We keep being asked for a double-acting air cylinder that packaging and assembly machine builders can drop into their existing ISO 15552 mountings. I'd like our own, with a 100 mm stroke, at about 20,000 a year. The mounting faces are 205 mm apart. Each has a 35 d11 centring boss and four M6 threads on a 38 mm square, for screws that reach 16 mm deep. The rod ends in an M12 x 1.25 thread, 24 mm long, and its shoulder stands 30 mm ahead of the front face when drawn in. Hoses are G1/4. The body may be 58 mm wide and high at most.

At 6 bar we need at least 650 N pushing and 550 N pulling, after friction. Some lines run at 10 bar. The air is dry, with no oiler, and the halls go from -20 to +80 °C. A typical job is moving 10 kg at 0.5 m/s, and it mustn't bang at either end. Loads differ, so a fitter must be able to tune the stop at each end with a hand tool, under pressure, without anything flying out. Cylinders often stand in rows, so hoses and adjustments have to be reachable from one face.

Customers already have magnetic switches for 6 mm T-slots. Those should slide straight into the body, without brackets, and find the piston anywhere along the stroke. Many of these cylinders ride on moving axes, so please stay under 1.4 kg.

## Design

**Force first, then the length that is left**

The push sets the bore. At 6 bar a 32 mm bore gives 0.6 × 804 = 483 N, which is too little. A 40 mm bore gives 0.6 × 1,257 = 754 N, and it is the size that belongs to the 38 mm mounting square. The pull sets the rod. A 20 mm rod would leave 565 N, or 537 N after 5% friction, so it fails. A 16 mm rod leaves 633 N and still has a shoulder 1.2 mm wide round the M12 thread, inside its lead-in. I take 40 and 16.

The 205 mm between faces has to hold everything else. With two caps of 27 the barrel is 151 long. Taking off the stroke leaves 51: a piston of 38, two cap spigots of 5 and two bumpers standing 1.5 proud.

For the barrel I weigh a round tube with four tie rods against an extruded profile. The tie rods would fit in 58 mm, but the switches would need brackets on them. A profile gives me the slots and the screw channels in one piece. Each side gets two T-slots, 6.4 wide behind a 5.2 mouth. Their floors lie 22 from the mid-plane, and at the nearest point about 4 from the magnet in the piston. Steel is out: it would screen the magnet, and the section of about 850 mm² would weigh 1.0 kg instead of 0.35. So the barrel is 6063-T6, sawn, machined at both ends, honed and anodised. Its thinnest pressed wall is 1.35, at the O-ring recess.

**Stopping ten kilos**

The load carries ½ × 10 × 0.5² = 1.25 J. If only a 1.5 mm rubber bumper stopped it, the mean force would be 833 N on top of the air's push. Over 18 mm it is 69 N. So each end gets an air cushion, and the bumper only takes the last touch.

A 20 mm sleeve in front of the piston, and a spear of the same diameter behind it, enter a floating seal in the cap about 18 mm before the end. That shuts off 942 mm² of piston area, or 17 cm³ of air, which can then leave only past an adjustable needle. To hold the drive as well as the load, the trapped air must average (754 + 69) / 942, about 8.7 bar. With a 10 bar supply it is about 14 bar. The peak can be higher than this average and has to be measured. I therefore choose piston and rod seals rated at 16 bar, and I check the pressed parts at 14. If the peak passes 16, the seals need a higher rating. The cushion seal has no stated rating, so it has to be tested.

On the return stroke the supply pushes the floating seal 0.8 off its seat and passes round it, so no separate check valve is needed.

**Caps that carry everything**

Port, needle, cushion pocket, screws and mounting all meet in 27 mm. Milling 40,000 caps a year from bar would mean long cutting and a cross-drilled air duct with a plug. Pressure die casting in A380 lets me core a ring of kidney-shaped pockets round the cushion pocket. They keep the walls thin, and the top one is the duct to the needle. The needle crosses it from its thread in the top wall to its 2 mm seat, so nothing has to be plugged. Port and needle sit side by side on top. The kidneys' cores have 1 degree of draft. Joint face, spigot, seats, holes and threads are machined.

The mounting threads and the cap screws want the same places on the 38 mm square. I combine them: each cap screw has a head 22 long with an M6 thread inside, so the customer's screw pulls on steel and not on cast aluminium. The screws are cold headed, drilled, tapped and hardened to class 8.8. At 14 bar the 42.3 recess puts 1,967 N on a cap, 492 N a screw. Tightening to 5 N·m gives about 5 / (0.2 × 0.006) = 4.2 kN, and cold at -20 °C takes at most 12e-6 × 40 × 205,000 × 22.5 = 2.2 kN of it, so the joint stays shut.

The O-ring between cap and barrel sits round the spigot's root. The gap of 1.175 squeezes its 1.5 cord by 22%. The recess must run true to the bore within 0.1, because the bore centres the spigot, so each barrel end is centred on the bore and not on the extrusion's outside.

**Piston and rod**

A rigid magnet ring can't go into a groove in a one-piece piston. I make two equal halves in 6061-T6, turned from bar, that meet hub to hub and enclose the magnet in 0.1 of axial room. The clamp force therefore passes it by. An acetal wear ring lies over the joint and keeps the metal at least 0.35 off the bore. It is split because a closed ring would grow about 0.26 in diameter at 80 °C, with only 0.1 of play. Two U-cups stand back to back, each sealing one direction.

The piston's push reaches the rod's shoulder through the sleeve's floor. The spear is also the piston's nut, on an M10 thread at 10 N·m with thread locker. The rod is 303 stainless, hard chromed for the seal, and has 13 mm flats for a spanner. The guide bush is oil-soaked sintered bronze, since the air brings no oil. Bush, seals, O-rings, magnet and rod nut are bought.

**Putting it together**

Bush and rod seal go into the front cap, then cushion seals and barrel O-rings into both caps. The needles are screwed in, and a steel bush is staked over each. On the rod go sleeve, first half, O-ring, magnet, wear ring, second half and spear, then the U-cups and bumpers. The greased piston enters the barrel. A fitting sleeve covers the rod's thread while the front cap slides on, the rear cap follows, and the eight screws are tightened crosswise. After a leak and travel test come nut and label.

**Check against the brief**

- Mounting: met. 205 between faces, bosses 34.9 (35 d11 allows 34.76 to 34.92), M6 on a 38 square. The thread starts 4 below the face, under the key socket, and is tapped to 18.5, so short customer screws get less hold.
- Stroke, rod end and ports: met, with 100 of travel, M12 x 1.25 x 24, the shoulder at 30, and G1/4.
- Width and height: met, 54 x 53 against 58.
- Mass: met, about 1.2 kg against 1.4.
- Force: to be tested. 754 N and 633 N before friction leave room for 13% loss in each direction.
- 10 bar: to be tested. At 14 bar the barrel's recess sees 1.4 × 21.15 / 1.35 = 22 MPa, far below yield. The cast caps need a proof test.
- Soft stop with 10 kg at 0.5 m/s: to be tested. The kidneys add dead volume, which softens the cushion. Whether the air still reaches the average it needs has to be worked out first; if not, the kidneys must get shallower.
- Tuning under pressure: missed so far. The needle has three turns, stays below the cap's top when fully open, and is stopped by its bush, but the staked rim's hold against a forced key isn't proven. At 2 N·m the key already pushes the bush with about 2 / (0.2 × 0.005) = 2 kN, and once the rim gives way, the needle can be screwed out under pressure and fly. The likely cure is a thread on the bush, left-handed so that a forced needle can't unscrew it. Room for it has still to be worked out: the bush is only 1.3 long, and each millimetre more comes off the needle's own thread, which has about 3 of wall above the kidney. Before release the new hold must also be proven to outlast the needle's socket. The model doesn't have it yet.
- Reach from one face: met for ports and needles. The switches sit on the sides, so in a tight row they have to be set beforehand. Slots on top would cure that, but port and needle bar a switch's way in there: can your customers live with setting them first?
- Switches: the slots fit, and switches slide in past the caps. They reach the whole stroke: the magnet's middle stays 25.5 inside the slots' ends. Switching is to be tested.
- Dry air and -20 to +80 °C: to be tested. Everything that slides is greased for life.

The weak spots are mostly in the caps. The spigot is only 0.9 thick outside the kidneys, and the wall between kidneys and cushion seal groove is as thin: both have to be worked out at the cushion's peak pressure. The long, slim kidney cores will wear, so they are replaceable inserts in the die. The castings aren't impregnated, so every cylinder needs a leak test. Under the screw heads 4.2 kN on 43 mm² is 96 MPa, and with slippery threads nearer 130, against a yield of about 160, so the tightening torque must be controlled. At 80 °C the aluminium outgrows the screws and adds up to 3.3 kN, which would make 174 MPa, or about 207 with slippery threads. How much the parts' give takes off is still to be worked out; if too little, the torque must come down or the heads get a wider seat. The bumper also gives under pressure, which moves the end position slightly. The rod can turn and shouldn't take side load.

design.py (build123d, millimetres) builds the pieces and their assembly, and ends with product, the parts list, where each made piece names the folder of its shop programs. Its other words: bodies: what moves as one, the first standing still; joins: how the copies of a body hold; joints: a tree, each at 0 in the pose drawn; holds_by: the pair that keeps a setting, or hand, or load; flexible: thin and springy; stops: copies that meet at the end of a range; order: each copy with the way it comes from, and how far; show: about six seconds of the product at work; set: formed after fitting; yearly: how many are made in a year; spec: the ratings, loads, sizes and flows of such a product; tolerances: datums, sizes and fits that matter, by piece.

FILE: design.py
"""Double-acting profile air cylinder with adjustable cushions, ISO 15552, bore 40, stroke 100."""
from math import cos, degrees, pi, radians, sin, tan

from build123d import *


# ISO 15552 faces
BORE, STROKE = 40, 100
BODY_L = 105 + STROKE  # between the mounting faces
SCREW_SQUARE = 38
BOSS_D, BOSS_L = 34.9, 4  # centring boss 35 d11
UNDERCUT_D, UNDERCUT_FLOOR, UNDERCUT_L = 34.1, 0.5, 1.5  # at the boss's root, so that a mounting with a sharp 35 H11 bore lies flat
ROD_D, ROD_OUT = 16, 30  # the shoulder stands ROD_OUT ahead of the front face
ROD_THREAD, ROD_PITCH, ROD_THREAD_L = 12, 1.25, 24  # ISO 4395
ROD_FLATS, ROD_FLATS_L = 13, 6
ROD_CHROME = 0.02  # hard chrome on the running length
ROD_GROUND_D = ROD_D - 0.03 - 2 * ROD_CHROME  # f7 once plated, for the guide bush and the seal
PORT_D, PORT_PITCH = 13.16, 1.337  # G1/4, ISO 228
PLAY = 0.05  # off the shaft, in running and slip fits

# Caps, pressure die cast: z runs outward from the barrel's end, y up; far side and underside by symmetry
HEIGHT, CORNER_R = 53, 7.5
TOP = HEIGHT / 2
CAP_L, CAP_W, DRAFT, EDGE_R = 27, 54, 1, 0.8
RECESS_X, RECESS_W, RECESS_R, LOBE_R = 21.5, 24, 1, 2
WEDGE_W, WEDGE_TIP_W, WEDGE_TIP_X, WEDGE_L, WEDGE_R = 9.5, 8, 20.9, 26, 1
NOSE_L, NOSE_D, NOSE_R = 21, 34, 1
WELL_D, WELL_L, SCREW_HOLE_D = 10.5, 22.5, 6.4  # wells for the screws' heads
PORT_X, PORT_CHAMFER_D = 5, 14
PORT_Z = 12.5
PORT_TAP_L, PORT_CORE_D, PORT_CORE_L = 16, 11.8, 18  # 12.5 of full thread and the tap's lead; the core hole opens into the pocket
SPIGOT_D, SPIGOT_L, LEAD_IN = BORE - PLAY, 5, 0.5
CORE_DRAFT, CORE_R = 1, 0.6  # on what the die cores along the axis
POCKET_D, FRONT_POCKET_Z, REAR_POCKET_Z = 22, 20.5, 24.5  # cast to size
CUSHION_GROOVE_D, CUSHION_GROOVE_W, CUSHION_GROOVE_Z = 26, 5, -3
KIDNEY_D, KIDNEY_BORE, KIDNEY_R, PORT_BOSS_W = 38.2, 27.8, 1.2, 14.6  # a ring of kidneys cores out the metal round the pocket
KIDNEY_Z, SHORT_KIDNEY_Z = 23, 3.5  # their floors; the short one ends before the port
KIDNEYS = (-30, 60, KIDNEY_Z), (56, 90, SHORT_KIDNEY_Z), (90, 133, KIDNEY_Z), (142, 210, KIDNEY_Z)  # from and to in degrees, and floor
CORING_W, CORING_L, CORING_Z, CORING_RIB, CORING_R, CORING_DRAFT = 9, 20, 13.5, 3, 3.5, 3  # two pockets in the underside
CAST_WALL, CORING_FLOOR_R = 4, 1.5  # the wall that they leave round the cushion pocket
DISH_D, DISH_L = 27, 2.5  # cast into the rear boss
ROD_HOLE_D = 17
GUIDE_D, GUIDE_L, GUIDE_Z = 22, 16, 22  # sintered bush in an H7 seat
SEAL_D, SEAL_SEAT_L, SEAL_MOUTH_D, SEAL_LEAD_L = 26, 10, 27.4, 2  # the mouth is wider than the free lip
SEAL_GROOVE_D, SEAL_GROOVE_W, SEAL_GROOVE_AT, SEAL_RAMP_L = 27.6, 2, 5, 1.5  # above the seat's floor, with a ramp for the lip

# Cushion needle, threaded in the cap: depths count down from the cap's top, with the needle shut
NEEDLE_X, NEEDLE_Z, NEEDLE_HEAD_D = -7.5, 7, 5
NEEDLE_KEY, NEEDLE_KEY_L, NEEDLE_PILOT_L = 2.5, 2, 2.6  # the socket's shape and depth
NEEDLE_LIFT, NEEDLE_SET = 1.5, 1.25  # its travel, and how far it is open
STAKE_D, STAKE_L = 9, 0.3  # a punch sinks the seat's rim and drives it over the bush's chamfer
NEEDLE_BUSH_D, NEEDLE_BUSH_BORE, NEEDLE_BUSH_L, NEEDLE_BUSH_CHAMFER = 8, 5.2, 1.3, 0.6  # a slip fit in its seat
NEEDLE_THREAD, NEEDLE_PITCH, NEEDLE_THREAD_DEPTH, NEEDLE_TAP_DEPTH = 5, 0.5, 11.5, 11.5  # the thread ends in the top kidney
NEEDLE_RELIEF_D, NEEDLE_RELIEF_W = 4.3, 1
GLAND_D, GLAND_MOUTH_D, GLAND_LEAD_ANGLE = 6.5, 7.2, 30
COLLAR_D, COLLAR_L, COLLAR_GROOVE_D, COLLAR_GROOVE_W = 6.3, 2.8, 4.9, 1.2  # O-ring 4.7 x 1
SEAT_D, SEAT_DEPTH, SEAT_BEDDING = 2, 15.5, 0.1  # the cone beds in no further: then the collar lands on the gland's floor
STEM_D, TIP_D, CONE_L = 3.2, 1.4, 4

BARREL_L = BODY_L - 2 * CAP_L
TUBE_D, TROUGH_W, FLANK_ANGLE, RIDGE_R = 45, 36, 55, 1.5
SLOT_Y, SLOT_W, SLOT_DEPTH, SLOT_MOUTH, SLOT_LIP = 8, 6.4, 4.5, 5.2, 1.2  # T-slots for 6 mm switches
RIB_T, RIB_R = 1.8, 0.4
BARREL_TAP_L, BARREL_LEAD_L, BARREL_LEAD_ANGLE = 24, 1.2, 30
RING_SEAT_D, RING_SEAT_L, RING_LEAD_L = 42.3, 2.1, 0.5  # squeezes an O-ring 39.5 x 1.5 onto the root of the cap's spigot
RING_SEAT_POSITION = 0.1  # the seat runs true to the bore, which centres the spigot, within a zone of this diameter
BARREL_CLEAR_L = 8  # the threads start this deep: the screws are led in, and have length to stretch
LABEL_L, LABEL_W, LABEL_T, LABEL_AT = 46, 18, 0.2, 5
LABEL_ANGLE = degrees(2 * LABEL_W / TUBE_D)

# Cap screws, class 8.8, tightened to 5 N m
SCREW_D, SCREW_PITCH, SCREW_L, SCREW_NECK_L, SCREW_POINT = 6, 1, 26, 10, 0.8  # the shank
SCREW_CORE_D, SCREW_BLANK_D = SCREW_D - SCREW_PITCH, SCREW_D - 0.65 * SCREW_PITCH
HEAD_D, HEAD_L, HEAD_CHAMFER, SOCKET_AF, SOCKET_L = 9.8, 22, 0.4, 6.1, 3.5  # for a 6 mm key
HEAD_TAP_L, HEAD_DRILL_L = 18, 19.5  # the M6 of ISO 15552 runs from the socket's floor, at full form to 16 under the cap's face

# Piston and cushions
BUMPER_D, BUMPER_BORE, BUMPER_L, BUMPER_PROUD, BUMPER_BEAD_D, BUMPER_BEAD_L = 30, 22, 3.5, 1.5, 21, 1
NOTCHES, NOTCH_W = 6, 3
HALF_L = (BARREL_L - STROKE) / 2 - SPIGOT_L - BUMPER_PROUD
PISTON_D, CUP_GROOVE_D, CUP_GROOVE_W, CUP_GROOVE_Z, CUP_L = 39.2, 32, 4.5, 7, 4
MAGNET_D, MAGNET_BORE, MAGNET_L, GLUE_GAP = 37, 25, 5, 0.1
WEAR_D, WEAR_L, WEAR_GAP, WEAR_ROOM = 39.9, 10, 2, 0.25
WEAR_BORE = MAGNET_D + GLUE_GAP  # halves and magnet make one seat under the wear ring
MAGNET_SEAT_Z, WEAR_SEAT_Z = (MAGNET_L + GLUE_GAP) / 2, (WEAR_L + WEAR_ROOM) / 2
HUB_D, HUB_CHAMFER = MAGNET_BORE - GLUE_GAP, 1.5  # the halves' chamfers form a V that squeezes an O-ring 12 x 1.5 onto the rod
CUSHION_D, CUSHION_L, CUSHION_TIP_D, CUSHION_TAPER_L = 20, 25, 17, 3  # the tip finds a seal that lies off centre
SLEEVE_FLOOR, SPEAR_NOSE_L = 3, 4
SPEAR_L = CUSHION_L + SPEAR_NOSE_L
SPEAR_TAP_L, SPEAR_DRILL_L = 19, 22
STUB_D, STUB_THREAD, STUB_PITCH, STUB_THREAD_L = 12, 10, 1.5, 17
CUSHION_SEAL_L = 4.2
LIP = 0.5  # how far a seal's free lip stands beyond its mating face
CHAMFER, DRILL_POINT = 0.3, 118

# Rod: z runs forward from the piston's middle
ROD_BACK = HALF_L + SLEEVE_FLOOR
PISTON_X = -BODY_L + CAP_L + SPIGOT_L + BUMPER_PROUD + HALF_L
ROD_FRONT = ROD_OUT - PISTON_X
STUB_END = -HALF_L + 0.5  # short of the piston's face, so that the spear clamps
ROD_RELIEF_D, ROD_RELIEF_W, STUB_RELIEF_D, STUB_RELIEF_W = 10.2, 2, 7.8, 2.5
TIP_CHAMFER, ROD_LEAD_L, ROD_LEAD_D = 1.2, 2, 14.4
FLAT_RAMP_D, FLAT_RAMP_ANGLE = 14, 30  # lead-in and ramps start inside the rod seal's free lip
NUT_AF, NUT_L = 18, 6
ROD_TURN, NUT_TURN = 40, 15

SEAL_Z = CAP_L + NOSE_L - SEAL_SEAT_L
BUMPER_Z = HALF_L + BUMPER_PROUD - BUMPER_L
BUSH_DEPTH = STAKE_L + NEEDLE_BUSH_L
NEEDLE_TOP, COLLAR_Z = -STAKE_L - NEEDLE_LIFT, -BUSH_DEPTH - NEEDLE_LIFT
GLAND_DEPTH = COLLAR_L - COLLAR_Z + SEAT_BEDDING
GLAND_LEAD_L = (GLAND_MOUTH_D - GLAND_D) / 2 / tan(radians(GLAND_LEAD_ANGLE))
TIP_Z = -SEAT_DEPTH - CONE_L * (SEAT_D - TIP_D) / (STEM_D - TIP_D)
CUSHION_OUTLINE = (CUSHION_D, 0), (CUSHION_D, CUSHION_L - CUSHION_TAPER_L), (CUSHION_TIP_D, CUSHION_L)
BOSS_ROOT = (UNDERCUT_D, CAP_L), (UNDERCUT_D, CAP_L + UNDERCUT_FLOOR), (BOSS_D, CAP_L + UNDERCUT_L)
SPIGOT_OUTLINE = (SPIGOT_D - 2 * CHAMFER, -SPIGOT_L), (SPIGOT_D, CHAMFER - SPIGOT_L), (SPIGOT_D, 0)
PISTON_FACE = ((BUMPER_BORE - 2 * CHAMFER, HALF_L), (BUMPER_BORE, HALF_L - CHAMFER), (BUMPER_BORE, BUMPER_Z),
               (PISTON_D - 2 * LEAD_IN, BUMPER_Z), (PISTON_D, BUMPER_Z - LEAD_IN))
CAP_TOP = Plane((0, TOP, 0), x_dir=(1, 0, 0), z_dir=(0, 1, 0))
CORNERS = GridLocations(SCREW_SQUARE, SCREW_SQUARE, 2, 2).local_locations
UP = (Align.CENTER, Align.CENTER, Align.MIN)


def section(*points):
    """Half the section of a round piece, from (diameter, z) points."""
    with BuildSketch(Plane.XZ) as half:
        with BuildLine():
            Polyline([(d / 2, z) for d, z in points], close=True)
        make_face()
    return half.sketch


def band(inner, outer, z, length):
    """Half the section of a ring or groove."""
    return section((inner, z), (outer, z), (outer, z + length), (inner, z + length))


def drilling(d, z, depth):
    """Half the section of a blind hole with its point; a negative depth goes down."""
    point = d / 2 / tan(radians(DRILL_POINT / 2)) * depth / abs(depth)
    return section((0, z), (d, z), (d, z + depth), (0, z + depth + point))


def make_cap_block():
    """The outside of both caps, as cast: sensors slide in through the recesses on either side of the wedge."""
    with BuildPart() as block:
        with BuildSketch():
            Rectangle(CAP_W, HEIGHT)
            with Locations((-CAP_W / 2, 0), (CAP_W / 2, 0)):
                Rectangle(CAP_W - 2 * RECESS_X, RECESS_W, mode=Mode.SUBTRACT)
        extrude(amount=CAP_L)
        draft([f for f in faces() if abs(f.normal_at().Z) < 0.5 and abs(f.center().Y) < TOP - 1], Plane.XY, DRAFT)
        rising = [e for e in edges() if abs(e.center().Z - CAP_L / 2) < 1]
        corners = [e for e in rising if abs(e.center().Y) > TOP - 1]
        roots = [e for e in rising if abs(e.center().X) < RECESS_X]
        fillet(corners, CORNER_R)
        fillet(roots, RECESS_R)
        fillet([e for e in rising if e not in corners + roots], LOBE_R)
        fillet(edges().group_by(Axis.Z)[-1], EDGE_R)
        with BuildSketch():
            RectangleRounded(CAP_W, WEDGE_W, WEDGE_R)
        with BuildSketch(Plane.XY.offset(WEDGE_L)):
            RectangleRounded(2 * WEDGE_TIP_X, WEDGE_TIP_W, WEDGE_R)
        loft(ruled=True)
    return block.part


def make_coring():
    """What the die cores out of each cap's underside, on both sides of a rib and up to the wall of the cushion pocket."""
    with BuildPart() as coring:
        with BuildSketch(Plane.XZ.offset(TOP)):
            with Locations((0, CORING_Z)), GridLocations(CORING_W + CORING_RIB, 0, 2, 1):
                RectangleRounded(CORING_W, CORING_L, CORING_R)
        extrude(amount=-TOP, taper=CORING_DRAFT)
        Cylinder(POCKET_D / 2 + CAST_WALL, CAP_L, align=UP, mode=Mode.SUBTRACT)
        split(bisect_by=Plane.XZ.offset(POCKET_D / 2))
        fillet(edges().filter_by_position(Axis.Y, -POCKET_D / 2 - CAST_WALL, 0), CORING_FLOOR_R)
    return coring.part


def make_core(outline, floor):
    """What a drafted core leaves free, from the spigot's face to its floor."""
    mouth = Plane.XY.offset(-SPIGOT_L)
    with BuildPart() as core:
        extrude(mouth * outline, SPIGOT_L + floor, dir=(0, 0, 1))
        draft(faces() - faces().filter_by(Plane.XY), mouth, CORE_DRAFT)
        fillet(edges().group_by(Axis.Z)[-1], CORE_R)
    return core.part


def make_inner_cores(pocket_z):
    """The cushion pocket and the ring of kidneys round it. The deep ones pass the port's boss; the top one leads the trapped air to the needle."""
    with BuildSketch() as pocket:
        Circle(POCKET_D / 2)
    cores = [make_core(pocket.sketch, pocket_z)]
    for start, end, floor in KIDNEYS:
        with BuildSketch() as kidney:
            Circle(KIDNEY_D / 2)
            Circle(KIDNEY_BORE / 2, mode=Mode.SUBTRACT)
            Polygon((0, 0), *[(BORE * cos(radians(a)), BORE * sin(radians(a))) for a in (start, end)], align=None, mode=Mode.INTERSECT)
            if floor > PORT_Z:
                with Locations((PORT_X, TOP / 2)):
                    Rectangle(PORT_BOSS_W, TOP, mode=Mode.SUBTRACT)
            fillet(vertices(), KIDNEY_R)
        cores.append(make_core(kidney.sketch, floor))
    return cores


def make_cap(pocket_z, staked):
    """What both caps share: spigot, coring, cushion pocket, port, needle seat and screw holes."""
    with BuildPart() as cap:
        add(make_cap_block())
        revolve(section((0, -SPIGOT_L), *SPIGOT_OUTLINE, (0, 0)), Axis.Z)
        add(make_coring(), mode=Mode.SUBTRACT)
        add(make_inner_cores(pocket_z), mode=Mode.SUBTRACT)
        revolve(band(0, CUSHION_GROOVE_D, CUSHION_GROOVE_Z, CUSHION_GROOVE_W), Axis.Z, mode=Mode.SUBTRACT)
        with Locations((0, 0, CAP_L)), Locations(CORNERS):
            CounterBoreHole(SCREW_HOLE_D / 2, WELL_D / 2, WELL_L)
        with Locations(CAP_TOP * Pos(PORT_X, -PORT_Z)):
            CounterSinkHole(PORT_D / 2, PORT_CHAMFER_D / 2, PORT_TAP_L, 90)
            Hole(PORT_CORE_D / 2, PORT_CORE_L)
        with Locations(CAP_TOP * Pos(NEEDLE_X, -NEEDLE_Z)):
            add(make_needle_hole(staked), mode=Mode.SUBTRACT)
    return cap.part


def make_needle_hole(staked):
    """From the top: the bush's seat, the O-ring's gland, the thread into the kidney, and beyond that the seat into the pocket."""
    rim = ((STAKE_D, 0), (STAKE_D, -STAKE_L), (NEEDLE_BUSH_D - 2 * NEEDLE_BUSH_CHAMFER, -STAKE_L),
           (NEEDLE_BUSH_D, -STAKE_L - NEEDLE_BUSH_CHAMFER)) if staked else ((NEEDLE_BUSH_D, 0),)
    core = NEEDLE_THREAD - NEEDLE_PITCH
    with BuildPart() as hole:
        revolve(section((0, 0), *rim, (NEEDLE_BUSH_D, -BUSH_DEPTH), (GLAND_MOUTH_D, -BUSH_DEPTH), (GLAND_D, -BUSH_DEPTH - GLAND_LEAD_L), (GLAND_D, -GLAND_DEPTH),
                        (NEEDLE_THREAD, -GLAND_DEPTH), (NEEDLE_THREAD, -NEEDLE_TAP_DEPTH), (core, -NEEDLE_TAP_DEPTH), (core, -SEAT_DEPTH),
                        (SEAT_D, -SEAT_DEPTH), (SEAT_D, 4 - TOP), (0, 4 - TOP)), Axis.Z)
    return hole.part


def make_nose():
    """The front cap's nose beyond the centring boss, as cast."""
    with BuildPart() as nose:
        revolve(section((0, CAP_L + BOSS_L), (BOSS_D, CAP_L + BOSS_L), (NOSE_D, CAP_L + NOSE_L), (0, CAP_L + NOSE_L)), Axis.Z)
        fillet(edges().sort_by(Axis.Z)[-1], NOSE_R)
    return nose.part


def make_dish():
    """What the die cores out of the rear boss."""
    end = CAP_L + BOSS_L
    with BuildPart() as dish:
        revolve(section((0, end), (DISH_D, end), (DISH_D - 2 * DISH_L, end - DISH_L), (0, end - DISH_L)), Axis.Z)
        fillet(edges().sort_by(Axis.Z)[0], CORING_FLOOR_R)
    return dish.part


def make_front_cap(staked=True):
    end, groove = CAP_L + NOSE_L, SEAL_Z + SEAL_GROOVE_AT
    with BuildPart() as cap:
        add(make_cap(FRONT_POCKET_Z, staked))
        revolve(section((0, CAP_L), *BOSS_ROOT, (BOSS_D, CAP_L + BOSS_L), (0, CAP_L + BOSS_L)), Axis.Z)
        add(make_nose())
        revolve(section((0, FRONT_POCKET_Z), (ROD_HOLE_D, FRONT_POCKET_Z), (ROD_HOLE_D, GUIDE_Z), (GUIDE_D, GUIDE_Z), (GUIDE_D, SEAL_Z), (SEAL_D, SEAL_Z),
                        (SEAL_D, groove - SEAL_RAMP_L), (SEAL_GROOVE_D, groove), (SEAL_GROOVE_D, groove + SEAL_GROOVE_W), (SEAL_D, groove + SEAL_GROOVE_W),
                        (SEAL_D, end - SEAL_LEAD_L), (SEAL_MOUTH_D, end), (0, end)), Axis.Z, mode=Mode.SUBTRACT)
    return cap.part


def make_rear_cap(staked=True):
    end = CAP_L + BOSS_L
    with BuildPart() as cap:
        add(make_cap(REAR_POCKET_Z, staked))
        revolve(section((0, CAP_L), *BOSS_ROOT, (BOSS_D, end - LEAD_IN), (BOSS_D - 2 * LEAD_IN, end), (0, end)), Axis.Z)
        add(make_dish(), mode=Mode.SUBTRACT)
    return cap.part


def make_barrel_profile():
    """The extrusion's outside: a tube with four corner lobes and two sensor slots a side."""
    with BuildSketch() as profile:
        RectangleRounded(HEIGHT, HEIGHT, CORNER_R)
        with PolarLocations(TOP, 4):
            Trapezoid(TROUGH_W, 10, FLANK_ANGLE, rotation=90, align=(Align.CENTER, Align.MIN), mode=Mode.SUBTRACT)
        Circle(TUBE_D / 2)
        Rectangle(HEIGHT, 2 * (SLOT_Y + RIB_T) + SLOT_W)
        with GridLocations(HEIGHT, 0, 2, 1):
            Rectangle(HEIGHT - TUBE_D, 2 * (SLOT_Y - RIB_T) - SLOT_W, mode=Mode.SUBTRACT)
        with GridLocations(HEIGHT, 2 * SLOT_Y, 2, 2):
            Rectangle(2 * SLOT_DEPTH, SLOT_MOUTH, mode=Mode.SUBTRACT)
        with GridLocations(HEIGHT - SLOT_DEPTH - SLOT_LIP, 2 * SLOT_Y, 2, 2):
            Rectangle(SLOT_DEPTH - SLOT_LIP, SLOT_W, mode=Mode.SUBTRACT)
        ribs = SLOT_Y + SLOT_W / 2 + RIB_T + 0.1
        fillet([v for v in vertices() if abs(v.Y) > ribs and min(abs(v.X), abs(v.Y)) < TROUGH_W / 2 + 0.1], RIDGE_R)
        fillet([v for v in vertices() if 1 < abs(v.Y) < ribs and abs(abs(v.X) - TOP + SLOT_LIP) > 0.1], RIB_R)
    return profile.sketch


def make_barrel():
    flare = 2 * tan(radians(BARREL_LEAD_ANGLE))
    mouth = ((RING_SEAT_D + flare * RING_LEAD_L, 0), (RING_SEAT_D, RING_LEAD_L), (RING_SEAT_D, RING_SEAT_L),
             (BORE + flare * BARREL_LEAD_L, RING_SEAT_L), (BORE, RING_SEAT_L + BARREL_LEAD_L))
    with BuildPart() as barrel:
        extrude(make_barrel_profile(), BARREL_L, dir=(0, 0, 1))
        revolve(section((0, 0), *mouth, *[(d, BARREL_L - z) for d, z in reversed(mouth)], (0, BARREL_L)), Axis.Z, mode=Mode.SUBTRACT)
        with Locations(CORNERS):
            Hole(SCREW_CORE_D / 2)
        with Locations(Plane.XY.offset(BARREL_L), Plane.YX), Locations(CORNERS):
            Hole(SCREW_D / 2, BARREL_TAP_L)
            add(revolve(drilling(SCREW_HOLE_D, 0, -BARREL_CLEAR_L), Axis.Z, mode=Mode.PRIVATE), mode=Mode.SUBTRACT)
    return barrel.part


def make_label():
    with BuildPart() as label:
        revolve(band(TUBE_D, TUBE_D + 2 * LABEL_T, 0, LABEL_L), Axis.Z, LABEL_ANGLE)
    return label.part


def make_rod():
    tip, tail = ROD_FRONT + ROD_THREAD_L, STUB_END - STUB_THREAD_L
    step, ramp = ROD_FRONT - ROD_FLATS_L, (ROD_D - FLAT_RAMP_D) / 2 / tan(radians(FLAT_RAMP_ANGLE))
    with BuildPart() as rod:
        revolve(section((0, tail), (STUB_THREAD - 2 * TIP_CHAMFER, tail), (STUB_THREAD, tail + TIP_CHAMFER), (STUB_THREAD, STUB_END),
                        (STUB_D - 1, STUB_END), (STUB_D - PLAY, STUB_END + ROD_LEAD_L), (STUB_D - PLAY, ROD_BACK),
                        (ROD_GROUND_D - 2 * CHAMFER, ROD_BACK), (ROD_GROUND_D, ROD_BACK + CHAMFER), (ROD_GROUND_D, ROD_FRONT - ROD_LEAD_L), (ROD_LEAD_D, ROD_FRONT),
                        (ROD_THREAD, ROD_FRONT), (ROD_THREAD, tip - TIP_CHAMFER), (ROD_THREAD - 2 * TIP_CHAMFER, tip), (0, tip)), Axis.Z)
        revolve(band(ROD_RELIEF_D, ROD_D, ROD_FRONT, ROD_RELIEF_W), Axis.Z, mode=Mode.SUBTRACT)
        revolve(band(STUB_RELIEF_D, ROD_D, STUB_END, -STUB_RELIEF_W), Axis.Z, mode=Mode.SUBTRACT)
        flat = section((ROD_FLATS, ROD_FRONT), (ROD_FLATS, step), (FLAT_RAMP_D, step), (ROD_D, step - ramp), (ROD_D, ROD_FRONT))
        for turn in (90, -90):
            extrude(Rot(0, 0, turn) * flat, ROD_D, both=True, mode=Mode.SUBTRACT)
    return rod.part


def make_piston_half():
    with BuildPart() as half:
        revolve(section((STUB_D + 2 * HUB_CHAMFER, 0), (HUB_D, 0), (HUB_D, MAGNET_SEAT_Z), (WEAR_BORE, MAGNET_SEAT_Z), (WEAR_BORE, WEAR_SEAT_Z), (PISTON_D, WEAR_SEAT_Z),
                        *reversed(PISTON_FACE), (STUB_D, HALF_L), (STUB_D, HUB_CHAMFER)), Axis.Z)
        revolve(band(CUP_GROOVE_D, BORE, CUP_GROOVE_Z, CUP_GROOVE_W), Axis.Z, mode=Mode.SUBTRACT)
        revolve(band(BUMPER_BEAD_D, BORE, BUMPER_Z, BUMPER_BEAD_L), Axis.Z, mode=Mode.SUBTRACT)
    return half.part


def make_cushion_sleeve():
    with BuildPart() as sleeve:
        revolve(section((STUB_D, 0), *CUSHION_OUTLINE, (ROD_D, CUSHION_L), (ROD_D, SLEEVE_FLOOR),
                        (STUB_D + 2 * CHAMFER, SLEEVE_FLOOR), (STUB_D, SLEEVE_FLOOR - CHAMFER)), Axis.Z)
    return sleeve.part


def make_cushion_spear():
    """Also the piston's nut, tightened to 10 N m. Its flats lie on a nose that passes the seal's lip without touching."""
    with BuildPart() as spear:
        revolve(section((0, 0), *CUSHION_OUTLINE, (CUSHION_TIP_D, SPEAR_L), (0, SPEAR_L)), Axis.Z)
        revolve(drilling(STUB_THREAD - STUB_PITCH, 0, SPEAR_DRILL_L), Axis.Z, mode=Mode.SUBTRACT)
        Cylinder(STUB_THREAD / 2, SPEAR_TAP_L, align=UP, mode=Mode.SUBTRACT)
        with Locations((0, 0, CUSHION_L)), GridLocations(0, ROD_FLATS + CUSHION_D, 1, 2):
            Box(CUSHION_D, CUSHION_D, SPEAR_NOSE_L, align=UP, mode=Mode.SUBTRACT)
    return spear.part


def make_wear_ring():
    """A split band that keeps the piston's metal off the bore."""
    with BuildPart() as ring:
        revolve(band(WEAR_BORE, WEAR_D, -WEAR_L / 2, WEAR_L), Axis.Z)
        with Locations((WEAR_D / 2, 0)):
            Box(WEAR_L, WEAR_GAP, 2 * WEAR_L, mode=Mode.SUBTRACT)
    return ring.part


def make_bumper():
    """It sits on the piston's face, where its bead snaps into a groove; the notches let air past while it rests on the cap."""
    with BuildPart() as bumper:
        revolve(band(BUMPER_BORE, BUMPER_D, 0, BUMPER_L), Axis.Z)
        revolve(band(BUMPER_BEAD_D, BUMPER_D, 0, BUMPER_BEAD_L), Axis.Z)
        with Locations((0, 0, BUMPER_L - BUMPER_PROUD)), PolarLocations(BUMPER_D / 2, NOTCHES):
            Box(BUMPER_D / 2, NOTCH_W, BUMPER_PROUD, align=UP, mode=Mode.SUBTRACT)
    return bumper.part


def make_cap_screw():
    with BuildPart() as screw:
        Cylinder(HEAD_D / 2, HEAD_L, align=UP)
        chamfer(edges().sort_by(Axis.Z)[-1], HEAD_CHAMFER)
        revolve(section((0, 0), (SCREW_BLANK_D, 0), (SCREW_BLANK_D, -SCREW_NECK_L), (SCREW_D, -SCREW_NECK_L),
                        (SCREW_D, SCREW_POINT - SCREW_L), (SCREW_D - 2 * SCREW_POINT, -SCREW_L), (0, -SCREW_L)), Axis.Z)
        with BuildSketch(Plane.XY.offset(HEAD_L)):
            RegularPolygon(SOCKET_AF / 2, 6, major_radius=False)
        extrude(amount=-SOCKET_L, mode=Mode.SUBTRACT)
        revolve(drilling(SCREW_CORE_D, HEAD_L, -HEAD_DRILL_L), Axis.Z, mode=Mode.SUBTRACT)
        with Locations((0, 0, HEAD_L)):
            Hole(SCREW_D / 2, HEAD_TAP_L)
    return screw.part


def make_cushion_needle():
    foot = COLLAR_Z - COLLAR_L
    with BuildPart() as needle:
        revolve(section((0, TIP_Z), (TIP_D, TIP_Z), (STEM_D, TIP_Z + CONE_L), (STEM_D, -NEEDLE_THREAD_DEPTH), (NEEDLE_THREAD - 2 * CHAMFER, -NEEDLE_THREAD_DEPTH),
                        (NEEDLE_THREAD, CHAMFER - NEEDLE_THREAD_DEPTH), (NEEDLE_THREAD, foot), (COLLAR_D, foot), (COLLAR_D, COLLAR_Z), (NEEDLE_HEAD_D, COLLAR_Z),
                        (NEEDLE_HEAD_D, NEEDLE_TOP - CHAMFER), (NEEDLE_HEAD_D - 2 * CHAMFER, NEEDLE_TOP), (0, NEEDLE_TOP)), Axis.Z)
        revolve(band(NEEDLE_RELIEF_D, GLAND_D, foot, -NEEDLE_RELIEF_W), Axis.Z, mode=Mode.SUBTRACT)
        revolve(band(COLLAR_GROOVE_D, GLAND_D, foot + (COLLAR_L - COLLAR_GROOVE_W) / 2, COLLAR_GROOVE_W), Axis.Z, mode=Mode.SUBTRACT)
        revolve(drilling(NEEDLE_KEY, NEEDLE_TOP, -NEEDLE_PILOT_L), Axis.Z, mode=Mode.SUBTRACT)
        with BuildSketch(Plane.XY.offset(NEEDLE_TOP)):
            RegularPolygon((NEEDLE_KEY + PLAY) / 2, 6, major_radius=False)
        extrude(amount=-NEEDLE_KEY_L, mode=Mode.SUBTRACT)
    return needle.part


def make_needle_bush():
    """Keeps the needle captive: the collar stops against its underside. The cap's thread takes the closing force and the air's push."""
    with BuildPart() as bush:
        revolve(band(NEEDLE_BUSH_BORE, NEEDLE_BUSH_D - PLAY, 0, NEEDLE_BUSH_L), Axis.Z)
        chamfer(faces().sort_by(Axis.Z)[-1].outer_wire().edges(), NEEDLE_BUSH_CHAMFER)
    return bush.part


# Bought parts, with the seals drawn free
def make_rod_seal():
    """Pressure lips to z = 0, a bead that snaps into the nose with its square side against the pressure's push, and the wiper lip."""
    bead = SEAL_GROOVE_AT
    with BuildPart() as seal:
        revolve(section((ROD_D - 2 * LIP, 0.8), (17.6, 0), (19, 0), (21, 3.5), (23, 0), (24.6, 0), (SEAL_D + 2 * LIP, 0.8), (SEAL_D, 4), (SEAL_D, bead),
                        (SEAL_GROOVE_D, bead + 1), (SEAL_GROOVE_D, bead + SEAL_GROOVE_W), (SEAL_D, bead + SEAL_GROOVE_W), (SEAL_D, 7.5), (23, 7.5), (22, 6.5), (20.5, 6.5), (18, 10),
                        (ROD_D - LIP, 10), (17, 6.5), (16.6, 4)), Axis.Z)
    return seal.part


def make_piston_seal():
    with BuildPart() as seal:
        revolve(section((32.4, 0), (39.4, 0), (BORE + 2 * LIP, 3.4), (39.2, CUP_L), (38, CUP_L), (36, 1.8), (34, CUP_L), (32.8, CUP_L),
                        (CUP_GROOVE_D - 2 * LIP, 3.4)), Axis.Z)
    return seal.part


def make_cushion_seal():
    """Its flat face (z = 0) shuts on the pocket's side of the groove; pushed off it, air passes round it and through the notches."""
    with BuildPart() as seal:
        revolve(section((21, 0), (24.8, 0), (24.8, CUSHION_SEAL_L), (23, CUSHION_SEAL_L), (22.6, 1.8), (21.2, 3.6), (CUSHION_D - 2 * LIP, 3.6),
                        (CUSHION_D - 2 * LIP, 2.9), (21, 1)), Axis.Z)
        with Locations((0, 0, CUSHION_SEAL_L - 1.2)), PolarLocations(12.5, NOTCHES):
            Box(3, NOTCH_W, 2, align=UP, mode=Mode.SUBTRACT)
    return seal.part


def make_ring(bore, d, length):
    with BuildPart() as ring:
        revolve(band(bore, d, 0, length), Axis.Z)
        chamfer(edges().filter_by(GeomType.CIRCLE), CHAMFER)
    return ring.part


def make_o_ring(bore, cord):
    with BuildPart() as ring:
        Torus((bore + cord) / 2, cord / 2)
    return ring.part


def make_rod_nut():
    with BuildPart() as nut:
        with BuildSketch():
            RegularPolygon(NUT_AF / 2, 6, major_radius=False)
            Circle(ROD_THREAD / 2, mode=Mode.SUBTRACT)
        extrude(amount=NUT_L)
        revolve(section((0, 0), (NUT_AF - 0.5, 0), (NUT_AF + 3, 1), (NUT_AF + 3, NUT_L - 1), (NUT_AF - 0.5, NUT_L), (0, NUT_L)), Axis.Z, mode=Mode.INTERSECT)
    return nut.part


def along(x, way=1):
    """A place on the cylinder's axis, with z forward (or backward) and y up."""
    return Plane((x, 0, TOP), x_dir=(0, way, 0), z_dir=(way, 0, 0)).location


FLIP = Rot(0, 180, 0)
FRONT, REAR = along(-CAP_L), along(CAP_L - BODY_L, -1)
CAPS = FRONT, REAR
BARREL = along(CAP_L - BODY_L)
PISTON = along(PISTON_X) * Rot(0, 0, ROD_TURN)
HALVES = PISTON, PISTON * FLIP
NEEDLES = [cap * Pos(NEEDLE_X, TOP, NEEDLE_Z) * Rot(-90, 0, 0) for cap in CAPS]

if __name__ == "__main__":
    screw, needle, needle_bush, half, bumper = make_cap_screw(), make_cushion_needle(), make_needle_bush(), make_piston_half(), make_bumper()
    assembly = Compound(children=[
        BARREL * make_barrel(),  # Barrel-1
        BARREL * Pos(0, 0, LABEL_AT) * Rot(0, 0, 90 - LABEL_ANGLE / 2) * make_label(),  # Label-1
        FRONT * make_front_cap(),  # Front cap-1
        REAR * make_rear_cap(),  # Rear cap-1
        *[cap * corner * Pos(0, 0, CAP_L - WELL_L) * screw for cap in CAPS for corner in CORNERS],  # Cap screw
        *[cap * Pos(0, 0, -(RING_SEAT_L + RING_LEAD_L) / 2) * make_o_ring(39.5, 1.5) for cap in CAPS],  # Barrel O-ring
        *[cap * Pos(0, 0, CUSHION_GROOVE_Z + CUSHION_GROOVE_W) * FLIP * make_cushion_seal() for cap in CAPS],  # Cushion seal
        *[at * Pos(0, 0, NEEDLE_SET) * needle for at in NEEDLES],  # Cushion needle
        *[at * Pos(0, 0, NEEDLE_SET + COLLAR_Z - COLLAR_L / 2) * make_o_ring(4.7, 1) for at in NEEDLES],  # Needle O-ring
        *[at * Pos(0, 0, -BUSH_DEPTH) * needle_bush for at in NEEDLES],  # Needle bush
        FRONT * Pos(0, 0, GUIDE_Z) * make_ring(ROD_D, GUIDE_D, GUIDE_L),  # Guide bush-1
        FRONT * Pos(0, 0, SEAL_Z) * make_rod_seal(),  # Rod seal-1
        PISTON * make_rod(),  # Rod-1
        PISTON * Pos(0, 0, ROD_FRONT) * Rot(0, 0, NUT_TURN) * make_rod_nut(),  # Rod nut-1
        PISTON * Pos(0, 0, HALF_L) * make_cushion_sleeve(),  # Cushion sleeve-1
        PISTON * FLIP * Pos(0, 0, HALF_L) * make_cushion_spear(),  # Cushion spear-1
        *[at * half for at in HALVES],  # Piston half
        *[at * Pos(0, 0, CUP_GROOVE_Z) * make_piston_seal() for at in HALVES],  # Piston seal
        *[at * Pos(0, 0, BUMPER_Z) * bumper for at in HALVES],  # Bumper
        PISTON * make_o_ring(12, 1.5),  # Piston O-ring-1
        PISTON * Pos(0, 0, -MAGNET_L / 2) * make_ring(MAGNET_BORE, MAGNET_D, MAGNET_L),  # Magnet-1
        PISTON * make_wear_ring(),  # Wear ring-1
    ])


def thread(male, d, pitch, start, end):
    return {"male": male, "d": d, "pitch": pitch, "from": start, "to": end}


def put(*copies, way, travel):
    return {"put": list(copies), "from": way, "travel": travel}


def cap_steps(n, inward):
    return [put(f"Cushion seal-{n}", way=inward, travel=20), put(f"Barrel O-ring-{n}", way=inward, travel=15),
            {"group": f"needle {n}", "steps": [{"put": [f"Cushion needle-{n}"]}, put(f"Needle O-ring-{n}", way=ABOVE, travel=15)]},
            put(f"@needle {n}", way=ABOVE, travel=25), put(f"Needle bush-{n}", way=ABOVE, travel=10)]


def air_flows(cap, end, far, near):
    """Port to chamber: freely while the piston is far off; in the cushion, past the needle or round the lifted seal."""
    shut = {"stroke.slide": near, f"{end} needle": SHUT}
    path = {"of": "air", "bar": RATED_BAR, "in": (cap * Pos(PORT_X, TOP - 2, PORT_Z)).position, "out": (cap * Pos(0, 16, -SPIGOT_L - 5)).position, "shut": shut}
    return [{**path, "open": {"stroke.slide": far}, "bore": 5}, {**path, "open": {**shut, f"{end} needle": OPEN}}, {**path, "open": {**shut, f"{end} check": CHECK_LIFT}}]


AHEAD, BEHIND, ABOVE = [1, 0, 0], [-1, 0, 0], [0, 0, 1]
CAP_THREADS = [thread(False, PORT_D, PORT_PITCH, [PORT_X, TOP, PORT_Z], [PORT_X, TOP - PORT_TAP_L, PORT_Z]),
               thread(False, NEEDLE_THREAD, NEEDLE_PITCH, [NEEDLE_X, TOP - GLAND_DEPTH, NEEDLE_Z], [NEEDLE_X, TOP - NEEDLE_TAP_DEPTH, NEEDLE_Z])]
SHUT, OPEN = -360 * NEEDLE_SET / NEEDLE_PITCH, 360 * (NEEDLE_LIFT - NEEDLE_SET) / NEEDLE_PITCH
NEEDLE_JOINTS = [("front needle", "Front cap-1", 1), ("rear needle", "Rear cap-1", 2)]
CHECK_JOINTS = [("front check", "Front cap-1", 1), ("rear check", "Rear cap-1", 2)]  # the cushion seals float as non-return valves
CHECK_LIFT = round(CUSHION_GROOVE_W - CUSHION_SEAL_L, 1)
RATED_BAR, WORKING_BAR = 10, 6
PUSH = round(WORKING_BAR / 10 * pi * BORE**2 / 4)  # going out; the seals' friction, about 5%, left out

product = {
    "name": "Profile air cylinder ISO 15552, 40 x 100",
    "yearly": 20000,
    "pieces": {
        "Barrel": {"folder": "barrel", "material": "aluminium 6063-T6", "finish": "anodised aluminium",
                   "threads": [thread(False, SCREW_D, SCREW_PITCH, [c.position.X, c.position.Y, a], [c.position.X, c.position.Y, b])
                               for c in CORNERS for a, b in ((BARREL_CLEAR_L, BARREL_TAP_L), (BARREL_L - BARREL_CLEAR_L, BARREL_L - BARREL_TAP_L))]},
        "Front cap": {"folder": "front_cap", "material": "aluminium A380", "finish": "#cfd0d3 paint", "set": True, "threads": CAP_THREADS},
        "Rear cap": {"folder": "rear_cap", "material": "aluminium A380", "finish": "#cfd0d3 paint", "set": True, "threads": CAP_THREADS},
        "Cap screw": {"folder": "cap_screw", "material": "bolt steel 23MnB4", "finish": "zinc steel",
                      "threads": [thread(True, SCREW_D, SCREW_PITCH, [0, 0, -SCREW_NECK_L], [0, 0, -SCREW_L]),
                                  thread(False, SCREW_D, SCREW_PITCH, [0, 0, HEAD_L - SOCKET_L], [0, 0, HEAD_L - HEAD_TAP_L])]},
        "Rod": {"folder": "rod", "material": "stainless steel 303", "finish": "stainless steel",
                "threads": [thread(True, ROD_THREAD, ROD_PITCH, [0, 0, ROD_FRONT], [0, 0, ROD_FRONT + ROD_THREAD_L]),
                            thread(True, STUB_THREAD, STUB_PITCH, [0, 0, STUB_END], [0, 0, STUB_END - STUB_THREAD_L])]},
        "Piston half": {"folder": "piston_half", "material": "aluminium 6061-T6", "finish": "aluminium"},
        "Cushion sleeve": {"folder": "cushion_sleeve", "material": "aluminium 6061-T6", "finish": "aluminium"},
        "Cushion spear": {"folder": "cushion_spear", "material": "aluminium 6061-T6", "finish": "aluminium",
                          "threads": [thread(False, STUB_THREAD, STUB_PITCH, [0, 0, 0], [0, 0, SPEAR_TAP_L])]},
        "Cushion needle": {"folder": "cushion_needle", "material": "brass C360", "finish": "brass",
                           "threads": [thread(True, NEEDLE_THREAD, NEEDLE_PITCH, [0, 0, COLLAR_Z - COLLAR_L], [0, 0, -NEEDLE_THREAD_DEPTH])]},
        "Needle bush": {"folder": "needle_bush", "material": "stainless steel 303", "finish": "stainless steel"},
        "Wear ring": {"folder": "wear_ring", "material": "acetal (POM)", "finish": "white plastic", "flexible": True},
        "Bumper": {"folder": "bumper", "material": "TPU", "finish": "black rubber"},
        "Label": {"folder": "label", "material": "PET", "finish": "#ececf0 plastic"},
        "Rod nut": {"bought": "ISO4035 M12x1.25", "finish": "zinc steel"},
        # Sold oversize (s7) for its press fit, drawn at the seat's size
        "Guide bush": {"bought": "sintered bronze bush 16 x 22 x 16", "material": "sintered bronze SINT-A50, oil-soaked", "finish": "bronze", "grams": 19},
        "Rod seal": {"bought": "pneumatic rod seal with wiper 16 x 26 x 10, polyurethane, 16 bar", "material": "rubber PU", "finish": "dark grey rubber", "grams": 3},
        "Piston seal": {"bought": "pneumatic piston seal 40 x 32 x 4, polyurethane u-cup, 16 bar", "material": "rubber PU", "finish": "green rubber", "grams": 2},
        "Cushion seal": {"bought": "pneumatic cushion seal for sleeve 20, groove 26 x 5, polyurethane", "material": "rubber PU", "finish": "green rubber", "grams": 1.5},
        "Magnet": {"bought": "bonded ferrite ring magnet 37 x 25 x 5, magnetised along", "material": "hard ferrite", "finish": "blackened grey ferrite", "grams": 11},
        "Barrel O-ring": {"bought": "ORING 39.5x1.5", "material": "rubber NBR"},
        "Piston O-ring": {"bought": "ORING 12x1.5", "material": "rubber NBR"},
        "Needle O-ring": {"bought": "ORING 4.7x1", "material": "rubber NBR"},
    },
    "bodies": {
        "frame": ["Barrel-1"],
        "piston": ["Rod-1", "Rod nut-1", "Cushion sleeve-1", "Cushion spear-1", "Piston half-1", "Piston half-2", "Piston seal-1", "Piston seal-2",
                   "Bumper-1", "Bumper-2", "Piston O-ring-1", "Magnet-1", "Wear ring-1"],
        **{name: [f"Cushion needle-{n}", f"Needle O-ring-{n}"] for name, _, n in NEEDLE_JOINTS},
        **{name: [f"Cushion seal-{n}"] for name, _, n in CHECK_JOINTS},
    },
    "joins": [["Guide bush-1", "Front cap-1", "press"], ["Rod seal-1", "Front cap-1", "snap"], ["Label-1", "Barrel-1", "glue"], ["Magnet-1", "Piston half-1", "glue"],
              ["Cushion spear-1", "Rod-1", "glue"], *[[f"Cap screw-{n}", "Barrel-1", "glue"] for n in range(1, 9)],
              *[[f"Needle bush-{n}", cap, "stake"] for _, cap, n in NEEDLE_JOINTS], *[[f"Bumper-{n}", f"Piston half-{n}", "snap"] for n in (1, 2)]],
    "joints": [{"name": "stroke", "type": "turn-slide", "on": "frame", "moves": "piston", "at": [PISTON_X, 0, TOP], "axis": AHEAD, "range": [0, STROKE], "holds_by": "load"},
               *[{"name": name, "type": "screw", "on": "frame", "moves": name, "at": NEEDLES[n - 1].position, "axis": ABOVE, "pitch": NEEDLE_PITCH,
                  "range": [SHUT, OPEN], "holds_by": [f"Needle O-ring-{n}", cap]} for name, cap, n in NEEDLE_JOINTS],
               *[{"name": name, "type": "slide", "on": "frame", "moves": name, "at": CAPS[n - 1].position, "axis": (BEHIND, AHEAD)[n - 1],
                  "range": [0, CHECK_LIFT], "holds_by": "load"} for name, _, n in CHECK_JOINTS]],
    "stops": [{"joint": "stroke.slide", "at": 0, "between": ["Bumper-2", "Rear cap-1"]}, {"joint": "stroke.slide", "at": STROKE, "between": ["Bumper-1", "Front cap-1"]},
              *[{"joint": name, "at": SHUT, "between": [f"Cushion needle-{n}", cap]} for name, cap, n in NEEDLE_JOINTS],
              *[{"joint": name, "at": OPEN, "between": [f"Cushion needle-{n}", f"Needle bush-{n}"]} for name, _, n in NEEDLE_JOINTS],
              *[{"joint": name, "at": at, "between": [f"Cushion seal-{n}", cap]} for name, cap, n in CHECK_JOINTS for at in (0, CHECK_LIFT)]],
    # Greased for life: bore, rod, sleeve, spear, wear ring and all seals get lithium grease NLGI 2 as they go in.
    # A fitting sleeve covers the rod's thread while the front cap slides on.
    "order": [
        {"group": "front cap", "steps": [{"put": ["Front cap-1"]}, put("Guide bush-1", way=AHEAD, travel=35), put("Rod seal-1", way=AHEAD, travel=20),
                                         *cap_steps(1, BEHIND)]},
        {"group": "rear cap", "steps": [{"put": ["Rear cap-1"]}, *cap_steps(2, AHEAD)]},
        {"group": "piston", "steps": [{"put": ["Rod-1"]}, put("Cushion sleeve-1", way=BEHIND, travel=85), put("Piston half-1", way=BEHIND, travel=55),
                                      put("Piston O-ring-1", way=BEHIND, travel=40), put("Magnet-1", way=BEHIND, travel=40), put("Wear ring-1", way=BEHIND, travel=45),
                                      put("Piston half-2", way=BEHIND, travel=40), put("Cushion spear-1", way=BEHIND, travel=25),
                                      put("Piston seal-1", way=AHEAD, travel=205), put("Piston seal-2", way=BEHIND, travel=45),
                                      put("Bumper-1", way=AHEAD, travel=200), put("Bumper-2", way=BEHIND, travel=40)]},
        {"put": ["Barrel-1"]},
        put("@piston", way=BEHIND, travel=240),
        put("@front cap", way=AHEAD, travel=100),
        put("@rear cap", way=BEHIND, travel=35),
        put(*[f"Cap screw-{n}" for n in (1, 2, 3, 4)], way=AHEAD, travel=50),
        put(*[f"Cap screw-{n}" for n in (5, 6, 7, 8)], way=BEHIND, travel=50),
        put("Rod nut-1", way=AHEAD, travel=30),
        put("Label-1", way=ABOVE, travel=15),
    ],
    "show": [{"move": {"front needle": -360, "rear needle": -360}, "seconds": 1},
             {"move": {"stroke.slide": STROKE - 20}, "seconds": 1.2, "steady": True}, {"move": {"stroke.slide": STROKE}, "seconds": 1},
             {"move": {"stroke.slide": 20}, "seconds": 1.2, "steady": True}, {"move": {"stroke.slide": 0}, "seconds": 1}],
    "tolerances": {"Barrel": {"general": "ISO 2768-mK", "datums": [[BORE / 2, 0, BARREL_L / 2], [TOP - CORNER_R / 2, SCREW_SQUARE / 2, 0]],
                              "features": [{"at": [0, 0, z], "d": RING_SEAT_D, "size": "H9", "position": RING_SEAT_POSITION, "ra": 1.6}
                                           for z in (RING_SEAT_L / 2, BARREL_L - RING_SEAT_L / 2)]}},
    "spec": {
        "size": [BOSS_L + BODY_L + ROD_OUT + ROD_THREAD_L, CAP_W, HEIGHT], "grams": 1200,
        "mates": [["Front cap-1", "ISO cylinder front 40"], ["Rear cap-1", "ISO cylinder 40"], ["Rod-1", "rod thread M12x1.25"],
                  ["Front cap-1", "G1/4 port"], ["Rear cap-1", "G1/4 port"]],
        "work": [{"drive": "stroke.slide", "by": "fluid", "out": "stroke.slide", "travel": STROKE, "newtons": PUSH, "rated": PUSH}],
        "loads": [{"in": "Barrel-1", "bar": RATED_BAR}],
        "flows": [*air_flows(FRONT, "front", 0, STROKE - 10), *air_flows(REAR, "rear", STROKE, 10)],
    },
}
